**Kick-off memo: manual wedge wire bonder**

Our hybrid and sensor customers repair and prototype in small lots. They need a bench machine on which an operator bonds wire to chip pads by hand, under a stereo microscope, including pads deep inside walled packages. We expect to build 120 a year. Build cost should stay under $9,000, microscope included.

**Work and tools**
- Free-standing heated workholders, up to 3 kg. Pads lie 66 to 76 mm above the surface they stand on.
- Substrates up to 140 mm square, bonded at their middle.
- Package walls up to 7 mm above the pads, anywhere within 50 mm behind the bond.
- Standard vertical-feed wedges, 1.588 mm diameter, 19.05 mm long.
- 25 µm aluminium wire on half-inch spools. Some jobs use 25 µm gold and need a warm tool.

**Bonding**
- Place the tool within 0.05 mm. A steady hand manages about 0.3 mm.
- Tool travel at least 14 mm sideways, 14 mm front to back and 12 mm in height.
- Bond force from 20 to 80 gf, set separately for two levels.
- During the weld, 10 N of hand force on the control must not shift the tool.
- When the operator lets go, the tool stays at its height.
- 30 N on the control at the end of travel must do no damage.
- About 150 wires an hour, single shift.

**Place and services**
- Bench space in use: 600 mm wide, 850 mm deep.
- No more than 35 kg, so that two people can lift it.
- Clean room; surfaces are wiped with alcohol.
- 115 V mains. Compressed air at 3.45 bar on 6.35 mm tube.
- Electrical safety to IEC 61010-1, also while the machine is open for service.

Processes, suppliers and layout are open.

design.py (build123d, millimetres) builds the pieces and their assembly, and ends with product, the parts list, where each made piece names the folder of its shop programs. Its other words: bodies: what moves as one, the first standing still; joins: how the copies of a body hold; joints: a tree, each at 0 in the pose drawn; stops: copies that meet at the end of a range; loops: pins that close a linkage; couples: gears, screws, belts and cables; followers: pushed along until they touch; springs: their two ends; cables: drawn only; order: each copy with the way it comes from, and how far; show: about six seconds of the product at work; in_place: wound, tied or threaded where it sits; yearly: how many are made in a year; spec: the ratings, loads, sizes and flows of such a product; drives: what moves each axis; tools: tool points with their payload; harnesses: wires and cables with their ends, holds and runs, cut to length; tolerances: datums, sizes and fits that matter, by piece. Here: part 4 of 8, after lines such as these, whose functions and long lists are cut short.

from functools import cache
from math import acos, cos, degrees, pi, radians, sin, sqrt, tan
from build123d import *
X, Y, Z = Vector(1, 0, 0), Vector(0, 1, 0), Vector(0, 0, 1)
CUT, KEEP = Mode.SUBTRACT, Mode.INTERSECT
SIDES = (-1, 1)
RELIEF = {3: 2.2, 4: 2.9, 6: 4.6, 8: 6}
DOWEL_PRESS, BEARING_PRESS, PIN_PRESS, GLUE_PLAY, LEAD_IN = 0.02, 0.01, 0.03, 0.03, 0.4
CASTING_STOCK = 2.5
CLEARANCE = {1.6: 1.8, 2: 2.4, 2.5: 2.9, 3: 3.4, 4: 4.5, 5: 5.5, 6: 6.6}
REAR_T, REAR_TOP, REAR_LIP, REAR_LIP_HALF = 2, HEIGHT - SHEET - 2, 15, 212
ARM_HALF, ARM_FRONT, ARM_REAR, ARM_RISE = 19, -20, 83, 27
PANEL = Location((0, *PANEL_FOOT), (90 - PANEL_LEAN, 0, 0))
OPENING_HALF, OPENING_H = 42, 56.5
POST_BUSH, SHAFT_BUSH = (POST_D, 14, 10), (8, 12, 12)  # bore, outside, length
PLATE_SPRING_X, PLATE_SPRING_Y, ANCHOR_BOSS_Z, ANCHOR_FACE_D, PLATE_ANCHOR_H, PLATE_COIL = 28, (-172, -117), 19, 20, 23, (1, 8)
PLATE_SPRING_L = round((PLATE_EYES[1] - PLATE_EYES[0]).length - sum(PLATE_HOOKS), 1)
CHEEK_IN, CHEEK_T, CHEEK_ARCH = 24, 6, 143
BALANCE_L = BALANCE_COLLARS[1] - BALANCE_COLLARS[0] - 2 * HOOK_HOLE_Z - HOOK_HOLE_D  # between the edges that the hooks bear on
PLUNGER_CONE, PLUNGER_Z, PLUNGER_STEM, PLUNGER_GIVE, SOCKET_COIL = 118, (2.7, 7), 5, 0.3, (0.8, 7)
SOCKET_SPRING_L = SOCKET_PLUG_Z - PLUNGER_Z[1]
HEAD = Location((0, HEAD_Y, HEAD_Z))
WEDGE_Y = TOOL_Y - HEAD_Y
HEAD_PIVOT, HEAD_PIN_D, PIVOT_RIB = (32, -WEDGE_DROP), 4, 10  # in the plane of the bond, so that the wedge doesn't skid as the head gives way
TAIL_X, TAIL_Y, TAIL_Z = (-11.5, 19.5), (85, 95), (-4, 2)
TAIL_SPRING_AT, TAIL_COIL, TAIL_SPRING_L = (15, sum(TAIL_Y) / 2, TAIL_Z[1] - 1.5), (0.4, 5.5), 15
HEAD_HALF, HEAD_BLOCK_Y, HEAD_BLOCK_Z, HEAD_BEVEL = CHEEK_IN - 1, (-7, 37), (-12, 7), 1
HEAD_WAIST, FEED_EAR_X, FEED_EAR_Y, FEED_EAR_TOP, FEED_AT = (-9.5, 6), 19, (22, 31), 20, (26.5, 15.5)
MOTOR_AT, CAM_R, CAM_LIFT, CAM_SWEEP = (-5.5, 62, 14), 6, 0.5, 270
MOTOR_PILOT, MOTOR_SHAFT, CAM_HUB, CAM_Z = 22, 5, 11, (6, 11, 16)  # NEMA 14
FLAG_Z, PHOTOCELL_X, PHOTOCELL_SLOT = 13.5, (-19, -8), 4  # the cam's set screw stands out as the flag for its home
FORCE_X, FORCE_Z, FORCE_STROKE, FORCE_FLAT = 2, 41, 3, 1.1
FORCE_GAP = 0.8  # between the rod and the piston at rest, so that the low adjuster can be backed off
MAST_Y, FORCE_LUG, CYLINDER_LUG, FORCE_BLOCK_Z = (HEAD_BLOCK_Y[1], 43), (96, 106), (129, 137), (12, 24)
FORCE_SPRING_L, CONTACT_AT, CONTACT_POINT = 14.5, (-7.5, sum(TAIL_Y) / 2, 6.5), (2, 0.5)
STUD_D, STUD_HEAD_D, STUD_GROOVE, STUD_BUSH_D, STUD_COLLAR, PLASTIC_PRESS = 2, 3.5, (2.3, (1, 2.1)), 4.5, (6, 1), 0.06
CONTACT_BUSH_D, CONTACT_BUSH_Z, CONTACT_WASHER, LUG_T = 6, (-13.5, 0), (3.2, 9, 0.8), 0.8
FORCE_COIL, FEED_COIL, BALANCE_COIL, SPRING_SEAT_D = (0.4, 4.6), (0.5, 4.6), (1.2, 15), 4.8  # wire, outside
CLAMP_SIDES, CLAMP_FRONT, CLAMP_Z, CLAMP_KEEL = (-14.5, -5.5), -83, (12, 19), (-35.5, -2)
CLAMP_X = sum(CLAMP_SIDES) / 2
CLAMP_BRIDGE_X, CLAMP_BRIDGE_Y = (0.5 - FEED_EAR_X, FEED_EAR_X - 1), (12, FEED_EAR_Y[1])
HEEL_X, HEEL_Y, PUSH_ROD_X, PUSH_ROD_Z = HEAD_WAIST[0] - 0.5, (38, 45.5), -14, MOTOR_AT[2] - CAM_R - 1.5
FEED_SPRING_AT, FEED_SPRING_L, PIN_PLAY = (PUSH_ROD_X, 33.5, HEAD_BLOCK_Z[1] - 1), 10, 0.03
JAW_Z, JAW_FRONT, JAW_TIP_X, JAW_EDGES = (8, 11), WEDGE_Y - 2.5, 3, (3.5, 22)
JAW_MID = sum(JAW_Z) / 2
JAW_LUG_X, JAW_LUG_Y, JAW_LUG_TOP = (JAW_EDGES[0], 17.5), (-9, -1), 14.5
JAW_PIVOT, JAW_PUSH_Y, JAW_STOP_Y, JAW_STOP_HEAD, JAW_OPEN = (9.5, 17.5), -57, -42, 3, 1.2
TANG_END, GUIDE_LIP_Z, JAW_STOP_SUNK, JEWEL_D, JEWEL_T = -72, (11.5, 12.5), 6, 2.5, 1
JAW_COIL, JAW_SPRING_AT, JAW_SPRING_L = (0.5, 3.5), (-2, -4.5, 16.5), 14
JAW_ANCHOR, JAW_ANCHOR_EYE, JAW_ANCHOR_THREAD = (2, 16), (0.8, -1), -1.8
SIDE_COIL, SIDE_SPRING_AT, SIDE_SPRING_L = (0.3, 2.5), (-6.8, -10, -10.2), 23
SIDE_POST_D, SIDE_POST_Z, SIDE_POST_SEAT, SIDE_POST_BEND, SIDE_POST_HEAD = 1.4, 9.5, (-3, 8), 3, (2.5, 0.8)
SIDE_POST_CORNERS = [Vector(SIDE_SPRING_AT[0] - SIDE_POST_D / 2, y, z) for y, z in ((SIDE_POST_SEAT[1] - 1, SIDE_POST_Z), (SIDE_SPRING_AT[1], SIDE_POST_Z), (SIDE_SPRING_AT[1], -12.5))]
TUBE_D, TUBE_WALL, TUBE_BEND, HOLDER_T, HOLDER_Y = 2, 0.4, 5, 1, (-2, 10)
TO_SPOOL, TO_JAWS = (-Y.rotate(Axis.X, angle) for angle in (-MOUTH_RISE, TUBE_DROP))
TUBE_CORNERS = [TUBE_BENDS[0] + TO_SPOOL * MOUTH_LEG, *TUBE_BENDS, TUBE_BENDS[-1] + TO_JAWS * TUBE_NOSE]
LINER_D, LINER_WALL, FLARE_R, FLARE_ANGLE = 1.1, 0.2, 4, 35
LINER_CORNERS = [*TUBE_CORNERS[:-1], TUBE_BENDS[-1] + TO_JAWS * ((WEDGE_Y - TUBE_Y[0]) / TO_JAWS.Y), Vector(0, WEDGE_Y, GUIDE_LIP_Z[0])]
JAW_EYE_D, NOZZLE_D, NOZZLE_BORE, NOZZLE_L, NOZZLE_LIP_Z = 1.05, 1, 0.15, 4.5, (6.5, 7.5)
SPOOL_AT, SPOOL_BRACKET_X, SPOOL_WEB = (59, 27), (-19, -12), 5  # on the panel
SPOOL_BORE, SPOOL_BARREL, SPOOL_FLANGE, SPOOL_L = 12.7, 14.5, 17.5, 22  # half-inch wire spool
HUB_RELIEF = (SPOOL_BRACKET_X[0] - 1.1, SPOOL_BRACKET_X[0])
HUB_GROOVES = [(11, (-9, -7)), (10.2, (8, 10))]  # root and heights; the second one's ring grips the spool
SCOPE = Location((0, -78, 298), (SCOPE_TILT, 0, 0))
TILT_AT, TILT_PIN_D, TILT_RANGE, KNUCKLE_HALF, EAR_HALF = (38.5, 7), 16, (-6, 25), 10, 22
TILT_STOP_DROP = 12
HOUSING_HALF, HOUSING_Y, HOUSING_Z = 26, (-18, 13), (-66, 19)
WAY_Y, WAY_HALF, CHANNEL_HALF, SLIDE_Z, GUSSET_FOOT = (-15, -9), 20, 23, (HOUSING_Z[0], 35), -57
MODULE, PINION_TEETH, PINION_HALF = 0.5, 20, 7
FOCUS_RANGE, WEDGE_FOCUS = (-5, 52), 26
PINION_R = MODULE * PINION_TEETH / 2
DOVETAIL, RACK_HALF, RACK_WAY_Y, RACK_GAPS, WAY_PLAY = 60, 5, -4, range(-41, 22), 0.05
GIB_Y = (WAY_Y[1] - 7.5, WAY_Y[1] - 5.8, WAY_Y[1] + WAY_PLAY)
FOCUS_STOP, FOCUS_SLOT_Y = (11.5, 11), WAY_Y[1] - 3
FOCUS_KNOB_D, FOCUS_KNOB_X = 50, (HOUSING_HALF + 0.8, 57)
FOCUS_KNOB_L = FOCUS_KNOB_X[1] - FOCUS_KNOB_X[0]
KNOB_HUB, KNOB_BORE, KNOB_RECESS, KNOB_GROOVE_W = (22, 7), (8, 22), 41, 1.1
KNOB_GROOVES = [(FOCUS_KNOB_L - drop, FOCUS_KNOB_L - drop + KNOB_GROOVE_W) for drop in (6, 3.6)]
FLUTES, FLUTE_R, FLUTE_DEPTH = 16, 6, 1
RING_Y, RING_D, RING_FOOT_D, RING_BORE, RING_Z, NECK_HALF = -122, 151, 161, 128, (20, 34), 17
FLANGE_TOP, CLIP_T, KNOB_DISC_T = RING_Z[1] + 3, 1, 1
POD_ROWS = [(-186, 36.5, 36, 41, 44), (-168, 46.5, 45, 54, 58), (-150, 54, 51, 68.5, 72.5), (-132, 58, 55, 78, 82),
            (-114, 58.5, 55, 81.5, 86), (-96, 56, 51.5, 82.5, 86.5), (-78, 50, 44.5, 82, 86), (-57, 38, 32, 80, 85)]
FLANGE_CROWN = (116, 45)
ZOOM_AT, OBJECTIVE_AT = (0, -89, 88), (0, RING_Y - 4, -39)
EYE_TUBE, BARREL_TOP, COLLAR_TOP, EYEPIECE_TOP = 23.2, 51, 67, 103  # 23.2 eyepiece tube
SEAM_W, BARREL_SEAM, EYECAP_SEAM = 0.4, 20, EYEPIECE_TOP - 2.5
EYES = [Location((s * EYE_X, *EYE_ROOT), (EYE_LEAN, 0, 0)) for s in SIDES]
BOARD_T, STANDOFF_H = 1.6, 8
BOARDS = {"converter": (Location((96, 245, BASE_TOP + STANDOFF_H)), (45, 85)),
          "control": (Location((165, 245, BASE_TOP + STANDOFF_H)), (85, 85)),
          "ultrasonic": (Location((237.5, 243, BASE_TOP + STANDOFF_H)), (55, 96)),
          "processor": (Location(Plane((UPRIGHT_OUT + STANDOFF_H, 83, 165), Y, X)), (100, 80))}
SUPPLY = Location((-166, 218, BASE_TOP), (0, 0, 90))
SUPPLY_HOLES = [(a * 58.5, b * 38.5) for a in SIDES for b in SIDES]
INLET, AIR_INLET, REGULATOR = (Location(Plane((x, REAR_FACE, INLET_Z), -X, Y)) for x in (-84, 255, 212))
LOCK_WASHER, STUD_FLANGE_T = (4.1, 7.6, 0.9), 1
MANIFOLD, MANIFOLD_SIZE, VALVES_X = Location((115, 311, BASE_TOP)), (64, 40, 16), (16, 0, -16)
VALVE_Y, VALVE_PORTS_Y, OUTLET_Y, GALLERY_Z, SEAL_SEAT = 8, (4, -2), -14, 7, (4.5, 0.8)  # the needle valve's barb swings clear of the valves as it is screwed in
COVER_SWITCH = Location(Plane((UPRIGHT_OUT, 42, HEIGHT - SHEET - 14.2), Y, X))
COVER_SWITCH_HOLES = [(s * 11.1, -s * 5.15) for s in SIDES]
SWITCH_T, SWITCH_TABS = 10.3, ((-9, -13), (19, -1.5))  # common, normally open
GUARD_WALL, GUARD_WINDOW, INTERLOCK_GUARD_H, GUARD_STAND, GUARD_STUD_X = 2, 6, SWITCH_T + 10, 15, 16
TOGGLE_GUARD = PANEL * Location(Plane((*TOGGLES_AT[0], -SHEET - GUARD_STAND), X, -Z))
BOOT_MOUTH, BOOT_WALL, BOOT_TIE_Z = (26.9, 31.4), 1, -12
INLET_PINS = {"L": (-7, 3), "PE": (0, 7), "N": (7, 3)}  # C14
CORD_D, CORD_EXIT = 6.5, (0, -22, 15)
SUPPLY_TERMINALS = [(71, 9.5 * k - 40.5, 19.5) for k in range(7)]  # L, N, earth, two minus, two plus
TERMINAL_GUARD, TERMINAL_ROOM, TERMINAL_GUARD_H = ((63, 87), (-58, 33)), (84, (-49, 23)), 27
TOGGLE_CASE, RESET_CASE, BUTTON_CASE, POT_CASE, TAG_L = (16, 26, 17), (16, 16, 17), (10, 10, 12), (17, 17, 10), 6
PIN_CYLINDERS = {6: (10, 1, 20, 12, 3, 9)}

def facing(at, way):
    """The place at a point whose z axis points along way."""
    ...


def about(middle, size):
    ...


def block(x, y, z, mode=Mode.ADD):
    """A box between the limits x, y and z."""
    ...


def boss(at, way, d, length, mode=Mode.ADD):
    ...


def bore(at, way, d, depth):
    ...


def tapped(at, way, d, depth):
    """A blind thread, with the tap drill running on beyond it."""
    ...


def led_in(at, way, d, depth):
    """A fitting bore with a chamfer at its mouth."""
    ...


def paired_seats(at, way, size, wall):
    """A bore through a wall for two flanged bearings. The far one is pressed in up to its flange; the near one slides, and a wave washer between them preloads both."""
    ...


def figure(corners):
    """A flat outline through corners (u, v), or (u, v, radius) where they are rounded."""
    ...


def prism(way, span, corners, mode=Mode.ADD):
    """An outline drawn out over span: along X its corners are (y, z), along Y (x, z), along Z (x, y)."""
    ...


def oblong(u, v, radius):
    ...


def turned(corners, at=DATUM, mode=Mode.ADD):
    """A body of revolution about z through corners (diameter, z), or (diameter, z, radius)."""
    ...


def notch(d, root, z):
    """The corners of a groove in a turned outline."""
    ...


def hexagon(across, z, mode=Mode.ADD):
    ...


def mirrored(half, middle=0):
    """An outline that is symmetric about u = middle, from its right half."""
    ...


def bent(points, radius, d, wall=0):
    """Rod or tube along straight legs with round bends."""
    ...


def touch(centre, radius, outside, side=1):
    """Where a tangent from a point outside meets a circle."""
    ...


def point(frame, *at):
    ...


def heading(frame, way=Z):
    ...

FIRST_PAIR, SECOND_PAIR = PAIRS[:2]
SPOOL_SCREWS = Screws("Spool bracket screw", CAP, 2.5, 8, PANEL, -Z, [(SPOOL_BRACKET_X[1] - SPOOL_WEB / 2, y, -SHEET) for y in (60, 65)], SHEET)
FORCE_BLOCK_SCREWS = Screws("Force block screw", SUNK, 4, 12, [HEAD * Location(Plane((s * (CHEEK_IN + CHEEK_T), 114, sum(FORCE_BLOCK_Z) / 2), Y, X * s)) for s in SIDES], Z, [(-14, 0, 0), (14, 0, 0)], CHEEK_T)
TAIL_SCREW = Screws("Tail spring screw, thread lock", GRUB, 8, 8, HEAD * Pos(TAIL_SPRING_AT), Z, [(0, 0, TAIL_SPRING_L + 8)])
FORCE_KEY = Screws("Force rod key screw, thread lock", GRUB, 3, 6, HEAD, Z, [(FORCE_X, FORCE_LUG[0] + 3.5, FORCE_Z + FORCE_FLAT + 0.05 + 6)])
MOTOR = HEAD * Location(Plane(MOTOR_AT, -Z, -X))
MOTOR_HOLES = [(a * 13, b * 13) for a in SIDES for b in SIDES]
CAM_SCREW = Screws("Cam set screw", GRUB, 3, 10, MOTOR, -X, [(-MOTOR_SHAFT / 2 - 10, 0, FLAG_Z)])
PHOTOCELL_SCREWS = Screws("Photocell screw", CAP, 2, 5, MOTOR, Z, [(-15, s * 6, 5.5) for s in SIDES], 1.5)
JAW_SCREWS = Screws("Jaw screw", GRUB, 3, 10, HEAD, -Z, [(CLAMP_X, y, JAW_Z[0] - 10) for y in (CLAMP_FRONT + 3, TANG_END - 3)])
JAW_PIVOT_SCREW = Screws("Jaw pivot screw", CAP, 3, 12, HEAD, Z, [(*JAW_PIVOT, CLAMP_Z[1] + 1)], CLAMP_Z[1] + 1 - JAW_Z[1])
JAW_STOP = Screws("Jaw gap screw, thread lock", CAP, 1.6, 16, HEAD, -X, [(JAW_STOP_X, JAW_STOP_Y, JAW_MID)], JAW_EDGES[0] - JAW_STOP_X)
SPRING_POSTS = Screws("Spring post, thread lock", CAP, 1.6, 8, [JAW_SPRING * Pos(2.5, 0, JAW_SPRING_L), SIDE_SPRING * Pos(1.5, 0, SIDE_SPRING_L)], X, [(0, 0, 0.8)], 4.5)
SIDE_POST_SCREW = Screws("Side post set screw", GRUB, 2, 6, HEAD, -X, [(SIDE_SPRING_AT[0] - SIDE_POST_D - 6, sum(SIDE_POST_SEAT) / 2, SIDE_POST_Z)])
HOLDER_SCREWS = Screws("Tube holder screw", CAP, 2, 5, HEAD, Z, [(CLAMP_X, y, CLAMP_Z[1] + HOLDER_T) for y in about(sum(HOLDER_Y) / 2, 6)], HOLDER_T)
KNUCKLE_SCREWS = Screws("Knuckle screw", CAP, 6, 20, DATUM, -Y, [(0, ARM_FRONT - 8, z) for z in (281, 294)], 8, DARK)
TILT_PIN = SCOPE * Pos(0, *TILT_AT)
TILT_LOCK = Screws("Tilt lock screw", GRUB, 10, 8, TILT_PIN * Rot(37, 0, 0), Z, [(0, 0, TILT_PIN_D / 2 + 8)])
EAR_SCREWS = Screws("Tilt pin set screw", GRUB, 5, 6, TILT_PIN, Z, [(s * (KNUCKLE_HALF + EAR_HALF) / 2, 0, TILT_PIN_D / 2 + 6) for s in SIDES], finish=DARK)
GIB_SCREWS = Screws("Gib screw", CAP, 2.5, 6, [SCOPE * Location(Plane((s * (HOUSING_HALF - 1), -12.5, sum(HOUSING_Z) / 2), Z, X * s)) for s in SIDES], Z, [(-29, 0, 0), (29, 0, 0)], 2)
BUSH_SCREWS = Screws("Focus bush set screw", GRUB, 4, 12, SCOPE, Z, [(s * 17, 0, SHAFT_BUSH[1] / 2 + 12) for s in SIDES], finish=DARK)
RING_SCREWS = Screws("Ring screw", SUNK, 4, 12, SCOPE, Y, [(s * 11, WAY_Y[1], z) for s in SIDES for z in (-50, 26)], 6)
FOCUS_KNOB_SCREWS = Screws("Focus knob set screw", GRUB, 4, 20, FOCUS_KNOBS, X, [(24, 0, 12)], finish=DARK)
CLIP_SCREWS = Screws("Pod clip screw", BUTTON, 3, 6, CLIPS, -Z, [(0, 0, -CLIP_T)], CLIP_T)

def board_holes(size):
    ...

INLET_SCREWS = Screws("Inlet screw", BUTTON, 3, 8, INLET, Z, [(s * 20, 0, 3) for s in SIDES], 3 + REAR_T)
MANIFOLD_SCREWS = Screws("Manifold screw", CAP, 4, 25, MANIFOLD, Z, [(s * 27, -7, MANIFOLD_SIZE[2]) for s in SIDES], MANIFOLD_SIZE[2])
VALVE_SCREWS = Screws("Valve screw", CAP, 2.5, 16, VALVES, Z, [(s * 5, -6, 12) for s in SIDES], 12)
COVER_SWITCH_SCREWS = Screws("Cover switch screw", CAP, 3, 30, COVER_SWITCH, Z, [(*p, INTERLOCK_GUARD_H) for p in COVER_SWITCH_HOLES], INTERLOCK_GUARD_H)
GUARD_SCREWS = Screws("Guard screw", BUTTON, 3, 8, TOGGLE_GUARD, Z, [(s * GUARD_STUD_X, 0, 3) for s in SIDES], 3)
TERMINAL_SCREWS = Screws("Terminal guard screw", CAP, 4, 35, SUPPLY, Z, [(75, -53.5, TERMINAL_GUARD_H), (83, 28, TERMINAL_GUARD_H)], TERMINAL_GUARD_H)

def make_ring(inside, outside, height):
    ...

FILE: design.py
def make_clamp_arm():
    """Rocks between the head's ears, and carries both jaws, their cylinder and the drag tube."""
    (left, right), (under, top), (keel_y, keel_z), (heel, rear), (step, step_end) = CLAMP_SIDES, CLAMP_Z, CLAMP_KEEL, HEEL_Y, SIDE_POST_SEAT
    front, sole, seat, slot_z, r = CLAMP_FRONT, PUSH_ROD_Z - 2.5, SIDE_POST_Z - 2, (JAW_Z[0], GUIDE_LIP_Z[1]), 1.6
    with BuildPart() as arm:
        prism(X, (CLAMP_BRIDGE_X[0], right), [(front, keel_z), (keel_y, keel_z), (keel_y, under, r), (step, under, r), (step, seat), (step_end, seat), (step_end, under, r),
                                              (heel, under, r), (heel, sole), (rear, sole), (rear, top, 5), (front + 10, top), (front, top - 5)])
        block((CLAMP_BRIDGE_X[0], left), (front, CLAMP_BRIDGE_Y[0]), (keel_z, top), CUT)
        block((HEEL_X, right), (CLAMP_BRIDGE_Y[1], rear), (sole, top), CUT)
        block(CLAMP_BRIDGE_X, CLAMP_BRIDGE_Y, CLAMP_Z)
        prism(X, CLAMP_SIDES, oblong((front - 5, TANG_END + 2), (slot_z[0] - 0.1, slot_z[1]), r), CUT)  # slot for the fixed jaw
        bore((CLAMP_BRIDGE_X[0], *FEED_AT), X, HEAD_PIN_D + PIN_PLAY, 2 * FEED_EAR_X)
        paired_seats((*JAW_PIVOT, under), Z, 683, top - under)
        for at, d in (((JAW_PUSH_Y, JAW_MID), PIN_CYLINDERS[6][0]), ((JAW_STOP_Y, JAW_MID), 2.2), (JAW_SPRING_AT[1:], CLEARANCE[JAW_ANCHOR[0]])):
            bore((left, *at), X, d, right - left)
        bore((left, JAW_STOP_Y, JAW_MID), X, JAW_STOP_HEAD + 1, JAW_STOP_SUNK)
        bore(FEED_SPRING_AT, Z, SPRING_SEAT_D, FEED_SPRING_L)
        bore((PUSH_ROD_X, heel, PUSH_ROD_Z), Y, 3 - DOWEL_PRESS, rear - heel)
        bore((SIDE_POST_CORNERS[0].X, step, SIDE_POST_Z), Y, SIDE_POST_D + 0.1, step_end - step)
        bore((left, sum(SIDE_POST_SEAT) / 2, SIDE_POST_Z), X, SIDE_POST_SCREW.d, right - left)
        JAW_SCREWS.tap(HEAD, through=JAW_SCREWS.length)
        HOLDER_SCREWS.tap(HEAD)
    return arm.part


def make_fixed_jaw():
    """Its lips reach over and under the jewels: one eye holds the liner, the other the nozzle, in line with the wedge."""
    (left, right), lip, root, (low, high) = about(CLAMP_X, 8), 1.3, CLAMP_FRONT - 1.5, (NOZZLE_LIP_Z[0], GUIDE_LIP_Z[1])
    with BuildPart() as jaw:
        prism(Z, (low, high), [(left, TANG_END), (left, root, 4), (-JAW_TIP_X, JAW_FRONT, 1), (lip, JAW_FRONT, 1), (lip, WEDGE_Y + 2, 4), (right, root, 4), (right, TANG_END)])
        block((left, lip), (WEDGE_Y + 2.5, TANG_END), (low, JAW_Z[0]), CUT)
        block((-JEWEL_T, lip), (JAW_FRONT, root), (NOZZLE_LIP_Z[1], GUIDE_LIP_Z[0]), CUT)
        bore((0, WEDGE_Y, low), Z, JAW_EYE_D, high - low)
    return jaw.part

def make_moving_jaw():
    (inner, outer), rear = JAW_EDGES, FEED_EAR_Y[0] - 1
    with BuildPart() as jaw:
        prism(Z, JAW_Z, [(JEWEL_T, JAW_FRONT), (JAW_TIP_X, JAW_FRONT, 1), (outer, HEAD_BLOCK_Y[0], 10), (outer, rear, 3), (inner, rear, 3), (inner, JAW_PUSH_Y - 7, 10), (JEWEL_T, WEDGE_Y + 4)])
        block(JAW_LUG_X, JAW_LUG_Y, (JAW_Z[1], JAW_LUG_TOP))
        bore((8.5, JAW_LUG_Y[0], JAW_Z[1] + 1.5), Y, 2.2, JAW_LUG_Y[1] - JAW_LUG_Y[0])  # takes the hook of a gram gauge
        bore((17, 8, JAW_Z[0]), Z, 4.5, JAW_Z[1] - JAW_Z[0])
        JAW_PIVOT_SCREW.tap(HEAD, through=JAW_Z[1] - JAW_Z[0])
        SPRING_POSTS.tap(HEAD, through=JAW_LUG_TOP - JAW_Z[0], which=slice(0, 1))
        JAW_STOP.tap(HEAD)
    return jaw.part


def make_jaw_spring_anchor():
    """A stud with an eye; its two nuts set the grip on the wire. z = 0 is the eye's end."""
    (d, length), (eye, eye_z) = JAW_ANCHOR, JAW_ANCHOR_EYE
    with BuildPart() as anchor:
        turned([(0, 0), (d, 0), (d, 0.3 - length), (d - 0.6, -length), (0, -length)])
        bore((-d / 2, 0, eye_z), X, eye, d)
    return anchor.part


def make_side_post():
    """The side spring pulls on its foot, and keeps the clamp arm against its spacer."""
    with BuildPart() as post:
        bent(SIDE_POST_CORNERS, SIDE_POST_BEND, SIDE_POST_D)
        boss(SIDE_POST_CORNERS[-1], Z, *SIDE_POST_HEAD)
    return post.part


@cache
def make_jaw_jewel():
    with BuildPart() as jewel:
        boss((0, 0, 0), Z, JEWEL_D, JEWEL_T)
    return jewel.part


def make_motor_case():
    with BuildPart() as case:
        block(about(0, 35), about(0, 35), (-26, 0))
        chamfer(case.edges().filter_by(Axis.Z), 4)
        boss((0, 0, 0), Z, MOTOR_PILOT - 0.03, 2)
        bore((0, 0, 2), -Z, 5.2, 8)
        for at in MOTOR_HOLES:
            bore((*at, 0), -Z, 3, 4.5)
    return case.part


def make_motor_shaft():
    with BuildPart() as shaft:
        boss((0, 0, -5.8), Z, MOTOR_SHAFT - 0.01, 21.8)
    return shaft.part


def make_feed_cam():
    """A spiral that rises evenly through its sweep; its lowest point lies on +x."""
    turns, (low, step, top) = range(-30, CAM_SWEEP + 31, 15), CAM_Z
    spiral = [Vector(CAM_R + CAM_LIFT * a / CAM_SWEEP, 0).rotate(Axis.Z, -a) for a in turns]
    with BuildPart() as cam:
        with BuildSketch(Plane.XY.offset(low)):
            with BuildLine():
                for k in range(0, len(spiral) - 2, 2):
                    ThreePointArc(*spiral[k:k + 3])
                Line(spiral[-1], spiral[0])
            make_face()
        extrude(amount=step - low, dir=Z)
        boss((0, 0, step), Z, CAM_HUB, top - step)
        bore((0, 0, low), Z, MOTOR_SHAFT, top - low)
        CAM_SCREW.tap(MOTOR, through=CAM_SCREW.length + 1)
    return cam.part


def make_home_photocell():
    """A fork with a light beam across its slot."""
    (back, tips), (low, high) = PHOTOCELL_X, about(FLAG_Z, PHOTOCELL_SLOT)
    with BuildPart() as cell:
        prism(Y, (-2.5, 2.5), [(back, 4), (-12, 4), (-12, low - 2), (tips, low - 2), (tips, high + 2), (back, high + 2)])
        block((-14, tips), (-3, 3), (low, high), CUT)
        prism(Z, (4, 5.5), oblong((-18, -12), (-8.5, 8.5), 1))
        PHOTOCELL_SCREWS.clear(MOTOR)
    return cell.part


def make_tube_holder():
    with BuildPart() as holder:
        prism(Z, (CLAMP_Z[1], CLAMP_Z[1] + HOLDER_T), oblong((CLAMP_X - 3.5, TUBE_D), HOLDER_Y, 1.5))
        HOLDER_SCREWS.clear(HEAD)
    return holder.part


def make_drag_tube():
    """Carries the wire's liner from the spool to the jaws."""
    with BuildPart() as tube:
        bent(TUBE_CORNERS, TUBE_BEND, TUBE_D, TUBE_WALL)
    return tube.part


def make_wire_liner():
    with BuildPart() as liner:
        bent(LINER_CORNERS, TUBE_BEND, LINER_D, LINER_WALL)
        with BuildSketch(Plane.XZ, mode=Mode.PRIVATE) as flare:
            with BuildLine():
                arcs = [CenterArc((LINER_D / 2 + FLARE_R, 0), FLARE_R + wall, 180, -FLARE_ANGLE) for wall in (0, LINER_WALL)]
                for at in (0, 1):
                    Line(arcs[0] @ at, arcs[1] @ at)
            make_face()
        revolve(facing(LINER_CORNERS[0], TO_SPOOL) * flare.sketch, Axis(LINER_CORNERS[0], TO_SPOOL))
    return liner.part


def make_wire_nozzle():
    with BuildPart() as nozzle:
        turned([(0.7, 0), (NOZZLE_D, 0), (NOZZLE_D, -NOZZLE_L), (NOZZLE_BORE, -NOZZLE_L), (NOZZLE_BORE, -1)])
    return nozzle.part


def make_force_block():
    with BuildPart() as force:
        block(about(0, 2 * CHEEK_IN), (84, CYLINDER_LUG[1]), FORCE_BLOCK_Z)
        for lug, d in ((FORCE_LUG, 3 + PIN_PLAY), (CYLINDER_LUG, PIN_CYLINDERS[6][0])):
            block(about(FORCE_X, 16), lug, (FORCE_BLOCK_Z[1], FORCE_Z + 8))
            bore((FORCE_X, lug[0], FORCE_Z), Y, d, lug[1] - lug[0])
        for at, d in ((CONTACT_AT, CONTACT_BUSH_D), (TAIL_SPRING_AT, TAIL_SCREW.d)):
            bore((*at[:2], FORCE_BLOCK_Z[0]), Z, d, FORCE_BLOCK_Z[1] - FORCE_BLOCK_Z[0])
        tapped((FORCE_X, FORCE_LUG[0] + 3.5, FORCE_Z + 8), -Z, FORCE_KEY.d, 11)
        FORCE_BLOCK_SCREWS.tap(HEAD)
    return force.part


FORCE_SEAT = MAST_Y[1] - 1.5 + FORCE_SPRING_L
FORCE_ROD_L = CYLINDER_LUG[0] - PIN_CYLINDERS[6][5] - FORCE_GAP - FORCE_SEAT
FORCE_THREADS = {4: (22.5, 24, FORCE_LUG[0] - FORCE_SEAT - 2), 3: (50.4, 51.5, FORCE_ROD_L)}  # relief, start, end
FORCE_FLAT_Z = (FORCE_THREADS[4][2] + 1, FORCE_THREADS[3][0])


def make_force_rod():
    """z = 0 is the spring's seat; an M4 and an M3 thread carry the two force adjusters, and a flat keeps the rod from turning with them."""
    step, (neck, start, end), journal = FORCE_THREADS[4][2], FORCE_THREADS[3], 3
    with BuildPart() as rod:
        turned([(0, -4), (2.6, -4), (3.4, -3.6), (3.4, 0), (6, 0), (6, 2), (4, 2), *notch(4, RELIEF[4], FORCE_THREADS[4]), (4, step - 0.5), (journal, step),
                *notch(journal, RELIEF[3], (neck, start)), (journal, end - 0.4), (RELIEF[3], end), (0, end)])
        block(about(0, journal), (FORCE_FLAT, journal), FORCE_FLAT_Z, CUT)
    return rod.part


def make_contact_bush():
    """Its collar lies under the force block, so that the head's push and the contact's lock nut both seat it."""
    (low, top), d, collar = CONTACT_BUSH_Z, CONTACT_BUSH_D + PLASTIC_PRESS, FORCE_BLOCK_Z[0] - FORCE_BLOCK_Z[1]
    with BuildPart() as bush:
        turned([(3, low), (8, low), (8, collar), (d, collar), (d, top - 0.4), (d - 0.8, top), (3, top)])
    return bush.part


def make_contact_point():
    """A dome of gold alloy; z = 0 is its crown."""
    d, height = CONTACT_POINT
    with BuildPart() as dome:
        Sphere(2 * d, align=(Align.CENTER, Align.CENTER, Align.MIN))
        boss((0, 0, 0), Z, d, height, KEEP)
    return dome.part


def make_stud_bush():
    """Keeps the firing circuit off the head, which carries the stack's current; z = 0 is the top of the tail."""
    (collar, height), d, low = STUD_COLLAR, STUD_BUSH_D + PLASTIC_PRESS, TAIL_Z[0] - TAIL_Z[1]
    with BuildPart() as bush:
        turned([(STUD_D, low), (d - 0.8, low), (d, low + 0.4), (d, 0), (collar, 0), (collar, height), (STUD_D, height)])
    return bush.part


def make_contact_stud():
    """The moving side of the firing contact, with a groove for its wire; z = 0 is its shoulder."""
    shank, top, end = STUD_D + PLASTIC_PRESS, CONTACT_AT[2] - TAIL_Z[1] - STUD_COLLAR[1], -5
    with BuildPart() as stud:
        turned([(0, end), (shank - 0.6, end), (shank, end + 0.5), (shank, 0), (STUD_HEAD_D, 0), *notch(STUD_HEAD_D, *STUD_GROOVE), (STUD_HEAD_D, top), (0, top)])
    return stud.part


def coil(wire, outside, length):
    return make_ring(outside - 2 * wire, outside, length)


def make_force_spring():
    return coil(*FORCE_COIL, FORCE_SPRING_L)


def make_tail_spring():
    return coil(*TAIL_COIL, TAIL_SPRING_L)


def make_feed_spring():
    return coil(*FEED_COIL, FEED_SPRING_L)


def make_jaw_spring():
    return coil(*JAW_COIL, JAW_SPRING_L)


def make_side_spring():
    return coil(*SIDE_COIL, SIDE_SPRING_L)


def make_balance_spring():
    return coil(*BALANCE_COIL, BALANCE_L)


def make_socket_spring():
    return coil(*SOCKET_COIL, SOCKET_SPRING_L)


def make_plate_spring():
    return coil(*PLATE_COIL, PLATE_SPRING_L)


SPOOL = PANEL * Location(Plane((0, *SPOOL_AT), Y, X))


def make_spool_bracket():
    (left, right), eye, foot = SPOOL_BRACKET_X, 5.5, [(OPENING_H + 0.5, 0), (OPENING_H + 11, 0)]
    low, high = (touch(SPOOL_AT, eye, corner, s) for corner, s in zip(foot, SIDES))
    with BuildPart() as bracket:
        with BuildSketch(Plane.YZ.offset(right)):
            with BuildLine():
                Polyline(low, *foot, high)
                ThreePointArc(high, (SPOOL_AT[0], SPOOL_AT[1] + eye), low)
            make_face()
        extrude(amount=SPOOL_WEB, dir=-X)
        boss((left, *SPOOL_AT), X, 2 * eye, right - left)
        paired_seats((left, *SPOOL_AT), X, 683, right - left)
        SPOOL_SCREWS.tap(PANEL)
    return bracket.part


def make_spool_hub():
    (left, right), seat = SPOOL_BRACKET_X, SPOOL_BORE - 0.1
    with BuildPart() as hub:
        turned([(0, left - 5), (RELIEF[3], left - 5), (3, left - 4.6), *notch(3, RELIEF[3], HUB_RELIEF), (3, right), (4.2, right), (4.2, right + 1), (13, right + 1), *notch(13, *HUB_GROOVES[0]),
                (13, -1), (15, -1), (15, 0), (seat, 0), *notch(seat, *HUB_GROOVES[1]), (seat, 15), (3, 18), (3, SPOOL_L + 3), (1, SPOOL_L + 6), (0, SPOOL_L + 6)])
    return hub.part


def make_wire_spool():
    with BuildPart() as spool:
        turned([(SPOOL_BORE, 0), (SPOOL_FLANGE, 0), (SPOOL_FLANGE, 1), (SPOOL_BARREL, 1), (SPOOL_BARREL, SPOOL_L - 1), (SPOOL_FLANGE, SPOOL_L - 1), (SPOOL_FLANGE, SPOOL_L), (SPOOL_BORE, SPOOL_L)])
        block(about(0, 2), (-SPOOL_FLANGE, 0), (SPOOL_L - 2, SPOOL_L), CUT)  # notch for the wire's end
    return spool.part


# ==== Microscope mount

def make_tilt_knuckle():
    """Its heel stops the focus housing at the lowest tilt, its nose at the highest."""
    pin, radius, half = TILT_PIN.position, 15.5, KNUCKLE_HALF - 0.05
    heel = point(TILT_PIN * Rot(-TILT_RANGE[0], 0, 0), 0, HOUSING_Y[1] - TILT_AT[0], -48)
    catch = 2 - TILT_STOP_DROP
    brow, tip, lip, throat = (tuple(point(TILT_PIN * Rot(-TILT_RANGE[1], 0, 0), 0, *at))[1:] for at in ((-14, 0), (-19.5, catch + 4), (-19.5, catch), (-7.5, catch)))
    centre, shoulder = Vector(pin.Y, pin.Z), (ARM_FRONT, 306)
    with BuildPart() as knuckle:
        with BuildSketch(Plane.YZ) as outline:
            add(figure([(ARM_FRONT, heel.Z), shoulder, touch(centre, radius, shoulder), brow, tip, lip, throat, (heel.Y, 302, 3.5), (heel.Y, heel.Z)]))
            with Locations(centre):
                Circle(radius)
            fillet(outline.vertices().filter_by(lambda v: abs((Vector(v) - centre).length - radius) < 0.01 and v.Y < centre.Y - 1), 3.5)
        extrude(amount=half, both=True)
        led_in(pin + X * half, -X, TILT_PIN_D, 2 * half)
        TILT_LOCK.tap(through=12)
        KNUCKLE_SCREWS.clear(sunk=12)
    return knuckle.part


def make_tilt_pin():
    d = TILT_PIN_D - 0.03
    with BuildPart() as pin:
        turned([(0, -EAR_HALF), (d - 1, -EAR_HALF), (d, 0.5 - EAR_HALF), (d, EAR_HALF - 0.5), (d - 1, EAR_HALF), (0, EAR_HALF)])
    return pin.part


def make_focus_housing():
    (front, rear), (low, top) = HOUSING_Y, HOUSING_Z
    with BuildPart() as housing:
        prism(X, about(0, 2 * HOUSING_HALF), [(front, low, 2), (rear, low, 6), (rear, top, 1), (front, top, 1)])
        prism(X, about(0, 2 * EAR_HALF), [(0, -38), (rear, -38), (rear, -32, 3.5), (52, -20, 4), (53.5, 21.5, 10), (23, 21.5, 13), (23, 4, 3.5), (rear, 4, 3.5), (rear, 10), (0, 10)])
        block(about(0, 2 * KNUCKLE_HALF), (rear, 55), (-40, 30), CUT)  # between the ears
        block(about(0, 2 * CHANNEL_HALF), (front, GIB_Y[2]), HOUSING_Z, CUT)
        block(about(0, 2 * RACK_HALF + 1), (front, RACK_WAY_Y), HOUSING_Z, CUT)  # way for the rack
        for s in SIDES:
            led_in((s * HOUSING_HALF, 0, 0), -s * X, SHAFT_BUSH[1], HOUSING_HALF + 1)
        led_in((EAR_HALF, *TILT_AT), -X, TILT_PIN_D, 2 * EAR_HALF)
        bore((FOCUS_STOP[0], WAY_Y[1], FOCUS_STOP[1]), Y, 3 - DOWEL_PRESS, 5.5)
        bore((0, rear, TILT_AT[1] - TILT_STOP_DROP), -Y, 4 - DOWEL_PRESS, 6)
        for screws in (EAR_SCREWS, BUSH_SCREWS):
            for at, way in screws.seats(SCOPE, FIRST_PAIR):
                bore(at + way * 2, -way, screws.d, screws.length + 4)
        GIB_SCREWS.clear(SCOPE, sunk=1)
    return housing.part


def way_half(y):
    """Half the dovetail's width."""
    return WAY_HALF + (y - WAY_Y[1]) / tan(radians(DOVETAIL))


@cache
def make_focus_gib():
    """A brass strip with one flank of the dovetail."""
    front, step, back = GIB_Y
    lip = step + 0.3
    with BuildPart() as gib:
        prism(Z, about(0, HOUSING_Z[1] - HOUSING_Z[0]), [(CHANNEL_HALF, back), (way_half(back) + WAY_PLAY, back), (way_half(lip) + WAY_PLAY, lip), (way_half(lip) + WAY_PLAY, step),
                                                         (NECK_HALF + 1, step), (NECK_HALF + 1, front), (CHANNEL_HALF, front)])
        GIB_SCREWS.tap(SCOPE * Pos(0, 0, sum(HOUSING_Z) / 2), through=7, which=SECOND_PAIR)
    return gib.part


def make_focus_slide():
    """A dovetail bar with the rack cut in a rib on its back."""
    pitch, flank = pi * MODULE, tan(radians(20))
    tip, root = MODULE - PINION_R, -1.25 * MODULE - PINION_R
    wide, narrow = pitch / 4 + MODULE * flank + 0.02, pitch / 4 - 1.25 * MODULE * flank + 0.02
    teeth = [(y, k * pitch + z) for k in RACK_GAPS for y, z in ((tip, -wide), (root, -narrow), (root, narrow), (tip, wide))]
    land = WAY_Y[1] - 0.4
    with BuildPart() as slide:
        prism(Z, SLIDE_Z, mirrored([(way_half(WAY_Y[0]), WAY_Y[0]), (way_half(land), land), (way_half(land), WAY_Y[1])]))
        prism(X, (-RACK_HALF, RACK_HALF), [(WAY_Y[1], SLIDE_Z[0]), (tip, SLIDE_Z[0]), *teeth, (tip, SLIDE_Z[1]), (WAY_Y[1], SLIDE_Z[1])])
        prism(Y, (FOCUS_SLOT_Y, WAY_Y[1]), oblong(about(FOCUS_STOP[0], 4), (FOCUS_STOP[1] - FOCUS_RANGE[1] - 1.5, FOCUS_STOP[1] - FOCUS_RANGE[0] + 1.5), 1.6), CUT)
        RING_SCREWS.clear(SCOPE)
    return slide.part


def make_focus_pinion():
    base, root, tip = PINION_R * cos(radians(20)), PINION_R - 1.25 * MODULE, PINION_R + MODULE

    def flank(radius, tooth, side):
        roll = acos(min(base / radius, 1))
        half = pi / 2 / PINION_TEETH + tan(radians(20)) - radians(20) - tan(roll) + roll
        return Vector(radius, 0).rotate(Axis.Z, 360 * tooth / PINION_TEETH + side * degrees(half))

    with BuildPart() as pinion:
        with BuildSketch():
            with BuildLine():
                for k in range(PINION_TEETH):
                    for s in SIDES:
                        Line(flank(root, k, s), flank(base, k, s))
                        ThreePointArc(flank(base, k, s), flank(PINION_R, k, s), flank(tip, k, s))
                    Line(flank(tip, k, -1), flank(tip, k, 1))
                    Line(flank(root, k, 1), flank(root, k + 1, -1))
            make_face()
        extrude(amount=PINION_HALF, both=True)
        turned([(0, -48), (7, -48), (7.97, -47.5), (7.97, 47.5), (7, 48), (0, 48)])
    return pinion.part


def focus_knob_blank():
    d, top, floor, (hole, depth), shoulder = FOCUS_KNOB_D, FOCUS_KNOB_L, FOCUS_KNOB_L - KNOB_DISC_T, KNOB_BORE, KNOB_HUB[1]
    with BuildPart() as blank:
        turned([(hole, 0), (KNOB_HUB[0], 0), KNOB_HUB, (d - 2, shoulder), (d, shoulder + 1), *[c for z in KNOB_GROOVES for c in notch(d, d - 3 * FLUTE_DEPTH, z)], (d, top - 2), (d - 4, top),
                (KNOB_RECESS, top), (KNOB_RECESS, floor), (0, floor), (0, depth), (hole, depth)])
    return blank.part


@cache
def make_focus_knob():
    d = FOCUS_KNOB_D
    with BuildPart() as knob:
        add(focus_knob_blank())
        with PolarLocations(d / 2 + FLUTE_R - FLUTE_DEPTH, FLUTES, start_angle=180 / FLUTES):
            Cylinder(FLUTE_R, KNOB_GROOVES[0][0], align=(Align.CENTER, Align.CENTER, Align.MIN), mode=CUT)
        bore((0, 0, 12), X, FOCUS_KNOB_SCREWS.d, d / 2)
    return knob.part


@cache
def make_knob_disc():
    with BuildPart() as disc:
        boss((0, 0, 0), Z, 40.6, KNOB_DISC_T)
    return disc.part


def ring_outline(z, d, neck_half, back):
    with BuildSketch(Plane.XY.offset(z), mode=Mode.PRIVATE) as outline:
        with Locations((0, RING_Y)):
            Circle(d / 2)
        with Locations((0, back - 25)):
            Rectangle(2 * neck_half, 50)
        fillet(outline.vertices().filter_by(lambda v: -60 < v.Y < -30), 14)
    return outline.sketch


def pod_ring_casting():
    """The flared ring that takes the pod, its neck, and a gusset down the slide, with stock on top, bore, back and the clips' seats. The ring's foot is the parting."""
    low, top, back, draft = RING_Z[0], RING_Z[1] + CASTING_STOCK, WAY_Y[0] + CASTING_STOCK, tan(radians(1.5))
    lean, rise = (low - GUSSET_FOOT) * draft, (top - low) * draft
    with BuildPart() as gusset:
        prism(X, about(0, 2 * NECK_HALF), [(back + lean, low), (back, GUSSET_FOOT), (-28, GUSSET_FOOT, 10), (-44, -24, 40), (-53, low, 3), (-57, low), (-57, top)])
        prism(Y, (-60, 0), mirrored([(NECK_HALF - lean, GUSSET_FOOT), (NECK_HALF, low)]), KEEP)
    with BuildPart() as casting:
        loft([ring_outline(low, RING_FOOT_D, NECK_HALF, back + lean), ring_outline(top, RING_D, NECK_HALF - rise, back + lean - rise)], ruled=True)
        add(gusset.part)
        for at, _ in CLIP_SCREWS.seats(SCOPE, FIRST_PAIR):
            turned([(0, low), (10.5, low), (9.5, low - CASTING_STOCK), (0, low - CASTING_STOCK)], Pos(at.X, at.Y))
        core = RING_BORE - 2 * CASTING_STOCK
        turned([(0, low), (core - 1.5, low), (core, top), (0, top)], Pos(0, RING_Y), CUT)
    return casting.part


def make_pod_ring():
    low, top = RING_Z
    with BuildPart() as ring:
        add(pod_ring_casting())
        block(about(0, 2 * RING_D), (RING_Y - RING_D, WAY_Y[0]), (GUSSET_FOOT, top), KEEP)
        led_in((0, RING_Y, top), -Z, RING_BORE, top - low)
        for at, _ in CLIP_SCREWS.seats(SCOPE, FIRST_PAIR):
            bore((at.X, at.Y, low), -Z, 12, CASTING_STOCK)
        RING_SCREWS.tap(SCOPE)
        CLIP_SCREWS.tap(SCOPE)
    return ring.part


@cache
def make_pod_clip():
    with BuildPart() as clip:
        prism(Z, (-CLIP_T, 0), [(-8.5, -9, 4), (13, -9, 8.5), (13, 9, 8.5), (-8.5, 9, 4)])  # its round thumb tab stands out of the ring
        bore((0, 0, 0), -Z, CLEARANCE[3], CLIP_T)
    return clip.part


# ==== Stereo zoom pod, bought complete

def pod_section(y, foot, shoulder, shoulder_z, crown_z):
    with BuildSketch(Plane.XZ.offset(-y), mode=Mode.PRIVATE) as section:
        with BuildLine():
            Polyline((-shoulder, shoulder_z), (-foot, FLANGE_TOP - 4), (foot, FLANGE_TOP - 4), (shoulder, shoulder_z))
            ThreePointArc((shoulder, shoulder_z), (0, crown_z), (-shoulder, shoulder_z))
        make_face()
        fillet(section.vertices().group_by(Axis.Y)[-1], 6)
    return section.sketch


def make_pod_hood():
    _, zoom_y, land = ZOOM_AT
    with BuildPart() as hood:
        loft([pod_section(*row) for row in POD_ROWS])
        loft([Pos(0, 0, land - drop) * figure(mirrored([(23 + flare, zoom_y - 23 - flare, 22.5 + flare), (23 + flare, -57)])) for drop, flare in ((0, 0), (10, 10))])  # land under the zoom knob
        prism(X, (-70, 70), [(-190, FLANGE_TOP), (-58.5, FLANGE_TOP), (-62.5, land + 0.5, 5), (-190, land + 0.5)], KEEP)
        boss((0, -15, 0), Z, 340, 100, KEEP)  # bowed front
        fillet(hood.faces().filter_by(GeomType.CYLINDER).sort_by(Axis.Y)[0].edges().sort_by(Axis.Z)[1:], 2)
        block(about(0, 0.8), (zoom_y - 34, zoom_y - 24), (land - 4.5, land), CUT)  # index of the zoom scale
        for eye in EYES:
            turned([(0, -14), (36, -14), (49, -6, 3), (43, -0.5, 8), (42, 5, 1), (0, 5)], eye)  # flared seat of the eyepiece tube
            bore(eye.position, heading(eye), 39, 20)
        turned([(0, 0), (RING_D, 0), (RING_D, FLANGE_TOP), (RING_D - 6, FLANGE_TOP), FLANGE_CROWN, (0, FLANGE_CROWN[1])], Pos(0, RING_Y), CUT)
    return hood.part


def make_pod_body():
    """Flange, spigot with the groove for the clips, and the nose that holds the objectives."""
    low, top = RING_Z
    spigot = RING_BORE - 0.2
    with BuildPart() as body:
        turned([(0, FLANGE_CROWN[1]), FLANGE_CROWN, (RING_D - 6, FLANGE_TOP), (RING_D - 3, FLANGE_TOP, 1), (RING_D - 3, top), (spigot, top), (spigot, low),
                (spigot - 8, low), (spigot - 8, low - 1), (spigot, low - 1), (spigot, low - 3), (0, low - 3)], Pos(0, RING_Y))
        loft([Pos(0, 0, low - 3) * figure(oblong((-42, 42), (-162, -80), 8)), Pos(0, 0, -42) * figure(oblong((-33, 33), (-150, -88), 4))])
        bore(OBJECTIVE_AT, -Z, 38.1, 3)  # 1.5 inch lens thread
        bore(OBJECTIVE_AT, Z, 34, 2)
    return body.part


def make_zoom_knob():
    with BuildPart() as knob:
        turned([(0, 0), (43, 0), (43, 1.5), (35, 6), (33.5, 6), (32.5, 20, 1.5), (27, 20), (27, 19.4), (20, 19.4), (19.4, 19), (18.8, 19.4), (0, 19.4)])  # rim, and the seam of its cap
        with Locations((0, 0, 6.5)):
            with PolarLocations(18.2, 20):
                Cylinder(2.3, 10.5, align=(Align.CENTER, Align.CENTER, Align.MIN), mode=CUT)  # flutes
        with Locations((0, 0, 1.6)):
            with PolarLocations(21, 24, angular_range=300):
                Box(2.4, 0.5, 2, mode=CUT)  # ticks of the zoom scale
    return knob.part


@cache
def make_eyepiece_barrel():
    with BuildPart() as barrel:
        turned([(0, 0), (38, 0), (38, 7.5), (37, 8), *notch(37, 36.4, about(BARREL_SEAM, SEAM_W)), (37, 42), (35.5, 42.5), (35.5, 43.5), (36.5, 44), (36.5, BARREL_TOP - 1), (34, BARREL_TOP),
                (EYE_TUBE, BARREL_TOP), (EYE_TUBE, 40), (0, 40)])
    return barrel.part


@cache
def make_eyepiece_collar():
    with BuildPart() as collar:
        turned([(EYE_TUBE, BARREL_TOP), (33, BARREL_TOP), (33, COLLAR_TOP - 5), (32, COLLAR_TOP - 4.5), (32, COLLAR_TOP), (EYE_TUBE, COLLAR_TOP)])
        with Locations((0, 0, BARREL_TOP + 2)):
            with PolarLocations(16.5, 7, start_angle=45, angular_range=105):
                Box(0.6, 0.5, 4, mode=CUT)  # ticks of the dioptre scale
    return collar.part


@cache
def make_eyepiece():
    seat, top = COLLAR_TOP, EYEPIECE_TOP
    with BuildPart() as eyepiece:
        turned([(0, seat - 20), (EYE_TUBE, seat - 20), (EYE_TUBE, seat), (31, seat), (31, seat + 11), (30.2, seat + 11.5), *notch(30.2, 29.6, about(EYECAP_SEAM, SEAM_W)), (30.2, top - 1.5),
                (28, top), (22, top), (22, top - 0.8), (20.5, top - 0.8), (19, top - 3), (0, top - 3)])  # the step is the lens's retaining ring
    return eyepiece.part


@cache
def make_eye_lens():
    with BuildPart() as lens:
        with Locations((0, 0, EYEPIECE_TOP - 31)):
            Sphere(30)
        boss((0, 0, EYEPIECE_TOP), -Z, 19, 3, KEEP)
    return lens.part


def make_objective_window():
    with BuildPart() as window:
        boss((0, 0, 0), Z, 34, 2)
    return window.part


# ==== Electrics and air

def board(name):
    size = BOARDS[name][1]
    with BuildPart() as bare:
        block(about(0, size[0]), about(0, size[1]), (0, BOARD_T))
        for at in board_holes(size):
            bore((*at, 0), Z, 3.2, BOARD_T)
    return bare.part


def make_processor_board():
    return board("processor")


def make_control_board():
    return board("control")


def make_ultrasonic_board():
    return board("ultrasonic")


def make_converter_board():
    return board("converter")


@cache
def make_standoff():
    with BuildPart() as standoff:
        hexagon(5.5, (-STANDOFF_H, 0))
        boss((0, 0, -STANDOFF_H), -Z, 3, 6)
        bore((0, 0, 0), -Z, 3, 5.5)
    return standoff.part


def make_mains_plug():
    """The angled C13 connector that is moulded on the mains cord."""
    (_, y, z), low = CORD_EXIT, -4.5
    with BuildPart() as plug:
        prism(Z, (-13.5, 3), mirrored([(11.6, -2.6), (11.6, 7.8), (6.7, 12.5)]))
        prism(Z, (3, 2 * z - 3), oblong(about(0, 27), (low, low + 19), 3))
        fillet(plug.faces().sort_by(Axis.Z)[-1].edges(), 2.5)
        turned([(0, 0), (9, 0), (13, low - y), (0, low - y)], facing(CORD_EXIT, Y))  # strain relief
        for u, v in INLET_PINS.values():
            block(about(u, 1.94), about(v, 4.4), (-14, 1), CUT)  # the contacts grip the pins
    return plug.part


def make_power_supply():
    with BuildPart() as supply:
        block((-79.5, 62.5), about(0, 97), (0, 30))
        block(about(0, 159), about(0, 97), (0, 1.5))
        block((62.5, 77.5), (-46, 22), (0, 17))
        for at in SUPPLY_TERMINALS:
            boss(at, -Z, 6.6, 2.5)
        with Locations((-8.5, 0, 30)):
            with GridLocations(8, 40, 16, 2):
                Box(4, 32, 2, mode=CUT)  # vents
        for at in SUPPLY_HOLES:
            bore((*at, 0), Z, 3, 4)
    return supply.part


def make_boot_cable_tie():
    width, height = BOOT_MOUTH
    with BuildPart() as tie:
        for wall, mode in ((BOOT_WALL + 1, Mode.ADD), (BOOT_WALL, CUT)):
            prism(Z, about(BOOT_TIE_Z, 2.5), oblong(about(0, width + 2 * wall), about(0, height + 2 * wall), 2 + wall), mode)
        block(about(0, 4.5), (height / 2 + BOOT_WALL, height / 2 + BOOT_WALL + 4), about(BOOT_TIE_Z, 4.5))
    return tie.part

def make_mains_inlet():
    with BuildPart() as inlet:
        prism(Z, (0, 3), mirrored([(15.5, -18, 2), (15.5, -9), (25, -4, 3), (25, 4, 3), (15.5, 9), (15.5, 18, 2)]))
        prism(Z, (-24, 0), oblong(about(0, 27), about(0, 31.5), 2))
        prism(Z, (-14, 3), mirrored([(12.2, -3), (12.2, 8), (7, 13)]), CUT)  # C14
        block((-11, 11), (-14, -6), (2, 3), CUT)  # fuse drawer
        for x, y in INLET_PINS.values():
            block(about(x, 2), about(y, 4), (-14, 0))
            block(about(x, 0.8), about(y, 4.8), (-32, -24))
        INLET_SCREWS.clear(INLET)
    return inlet.part


SWITCH_HINGE = (-11.5, 8.75)


def make_cover_switch_lever():
    with BuildPart() as lever:
        boss((*SWITCH_HINGE, 3), Z, 1.5, 4.3)
        block((SWITCH_HINGE[0], 14), (9, 9.6), (3, 7.3))
        boss((13.5, 11.8, 3.5), Z, 4.8, 3.3)
    return lever.part


def make_cover_switch():
    with BuildPart() as switch:
        prism(Z, (0, SWITCH_T), oblong(about(0, 27.8), about(0, 15.9), 1))
        block(about(SWITCH_TABS[0][0], 0.5), (-16, -7.9), (2.75, 7.55))
        for y in (4.5, SWITCH_TABS[1][1]):
            block((13.9, 21.9), about(y, 0.5), (2.75, 7.55))
        for at in COVER_SWITCH_HOLES:
            bore((*at, 0), Z, 3.1, SWITCH_T)
    return switch.part


def make_interlock_guard():
    """Shuts in the cover switch's tabs, which stay live when the cover is open. Its windows pass a flag terminal, but no finger."""
    (common, closing), top, roof = SWITCH_TABS, INTERLOCK_GUARD_H, INTERLOCK_GUARD_H - GUARD_WALL
    with BuildPart() as guard:
        prism(Z, (0.5, top), [(-16.5, -23, 3), (-1, -23, 3), (3, -10.5, 3), (29, -10.5, 3), (29, 8.5, 3), (-16.5, 8.5, 3)])
        block(about(0, 28.6), (-8.4, 9), (0, SWITCH_T), CUT)
        for z, width in (((0, roof), 10), ((roof, top), GUARD_WINDOW)):
            block(about(common[0], width), (-21, -8), z, CUT)
            block((14, 27), about(closing[1], width), z, CUT)
        block((14, 27), (0, 6.5), (0, SWITCH_T), CUT)  # for the tab that stays free
        COVER_SWITCH_SCREWS.clear(COVER_SWITCH)
    return guard.part


def make_toggle_guard():
    """A hood over the power toggle's tabs; its window passes the push-on terminals, but no finger."""
    half, length, eaves, ridge = TOGGLE_CASE[0] / 2 + 0.5, TOGGLE_CASE[1] + 1, 20, 27
    with BuildPart() as guard:
        prism(Y, about(0, length + 2 * GUARD_WALL), mirrored([(half + GUARD_WALL, 0), (half + GUARD_WALL, eaves + 1), (GUARD_WINDOW / 2 + GUARD_WALL, ridge)]))
        prism(Z, (0, GUARD_SCREWS.grip), oblong(about(0, 2 * GUARD_STUD_X + 9), about(0, 10), 4))
        prism(Y, about(0, length), mirrored([(half, 0), (half, eaves), (GUARD_WINDOW / 2, ridge - 1), (GUARD_WINDOW / 2, ridge)]), CUT)
        GUARD_SCREWS.clear(TOGGLE_GUARD)
    return guard.part


def make_terminal_guard():
    """A hood over the supply's screw terminals; its slots pass the wires, but no finger."""
    (length, width), (back, room), top = TERMINAL_GUARD, TERMINAL_ROOM, TERMINAL_GUARD_H
    with BuildPart() as guard:
        prism(Z, (0, top), oblong(length, width, 1.5))
        block((length[0], back), room, (0, top - GUARD_WALL), CUT)
        block((length[0], 80), (0, width[1]), (0, 2), CUT)  # over the supply's floor
        for k in (0, 1, 2, 4, 5):
            block(length, about(SUPPLY_TERMINALS[k][1], GUARD_WINDOW), (0, top - 2 * GUARD_WALL), CUT)
        TERMINAL_SCREWS.clear(SUPPLY)
    return guard.part


def make_inlet_boot():
    """Pushed over the back of the inlet, whose tabs are live as long as the cord is plugged in."""
    def section(z, width, height, middle, wall):
        return Pos(0, 0, z) * figure(oblong(about(0, width + 2 * wall), about(middle, height + 2 * wall), 2 + wall))

    with BuildPart() as boot:
        for wall, mode in ((BOOT_WALL, Mode.ADD), (0, CUT)):
            loft([section(z, *BOOT_MOUTH, 0, wall) for z in (-REAR_T - 1, -33)] + [section(-46, 23, 11.5, 5, wall)], ruled=True, mode=mode)
    return boot.part


@cache
def make_earth_weld_stud():
    with BuildPart() as stud:
        turned([(0, 0), (5.5, 0), (5.5, STUD_FLANGE_T), (4, STUD_FLANGE_T), (4, 9.6), (3.2, 10), (0, 10)])
    return stud.part


def make_air_manifold():
    """A gallery feeds three valves; each valve's outlet runs forward to a port in the top."""
    (length, width, height), (feed_y, work_y) = MANIFOLD_SIZE, (VALVE_Y + y for y in VALVE_PORTS_Y)
    with BuildPart() as manifold:
        block(about(0, length), about(0, width), (0, height))
        bore((length / 2, feed_y, GALLERY_Z), -X, 4.2, length / 2 - min(VALVES_X) + 1)
        bore((length / 2, feed_y, GALLERY_Z), -X, 5, 6)
        for x in VALVES_X:
            for y, depth in ((feed_y, height - GALLERY_Z), (work_y, 11)):
                bore((x, y, height), -Z, *SEAL_SEAT)
                bore((x, y, height), -Z, 1.8, depth)
            bore((x, -width / 2, 5), Y, 2.5, width / 2 + work_y + 1)
            bore((x, -width / 2, 5), Y, 3, 3.8)
            bore((x, OUTLET_Y, height), -Z, 5, 6)
            bore((x, OUTLET_Y, height), -Z, 4.2, 13.5)
        MANIFOLD_SCREWS.clear(MANIFOLD)
        VALVE_SCREWS.tap(MANIFOLD)
    return manifold.part
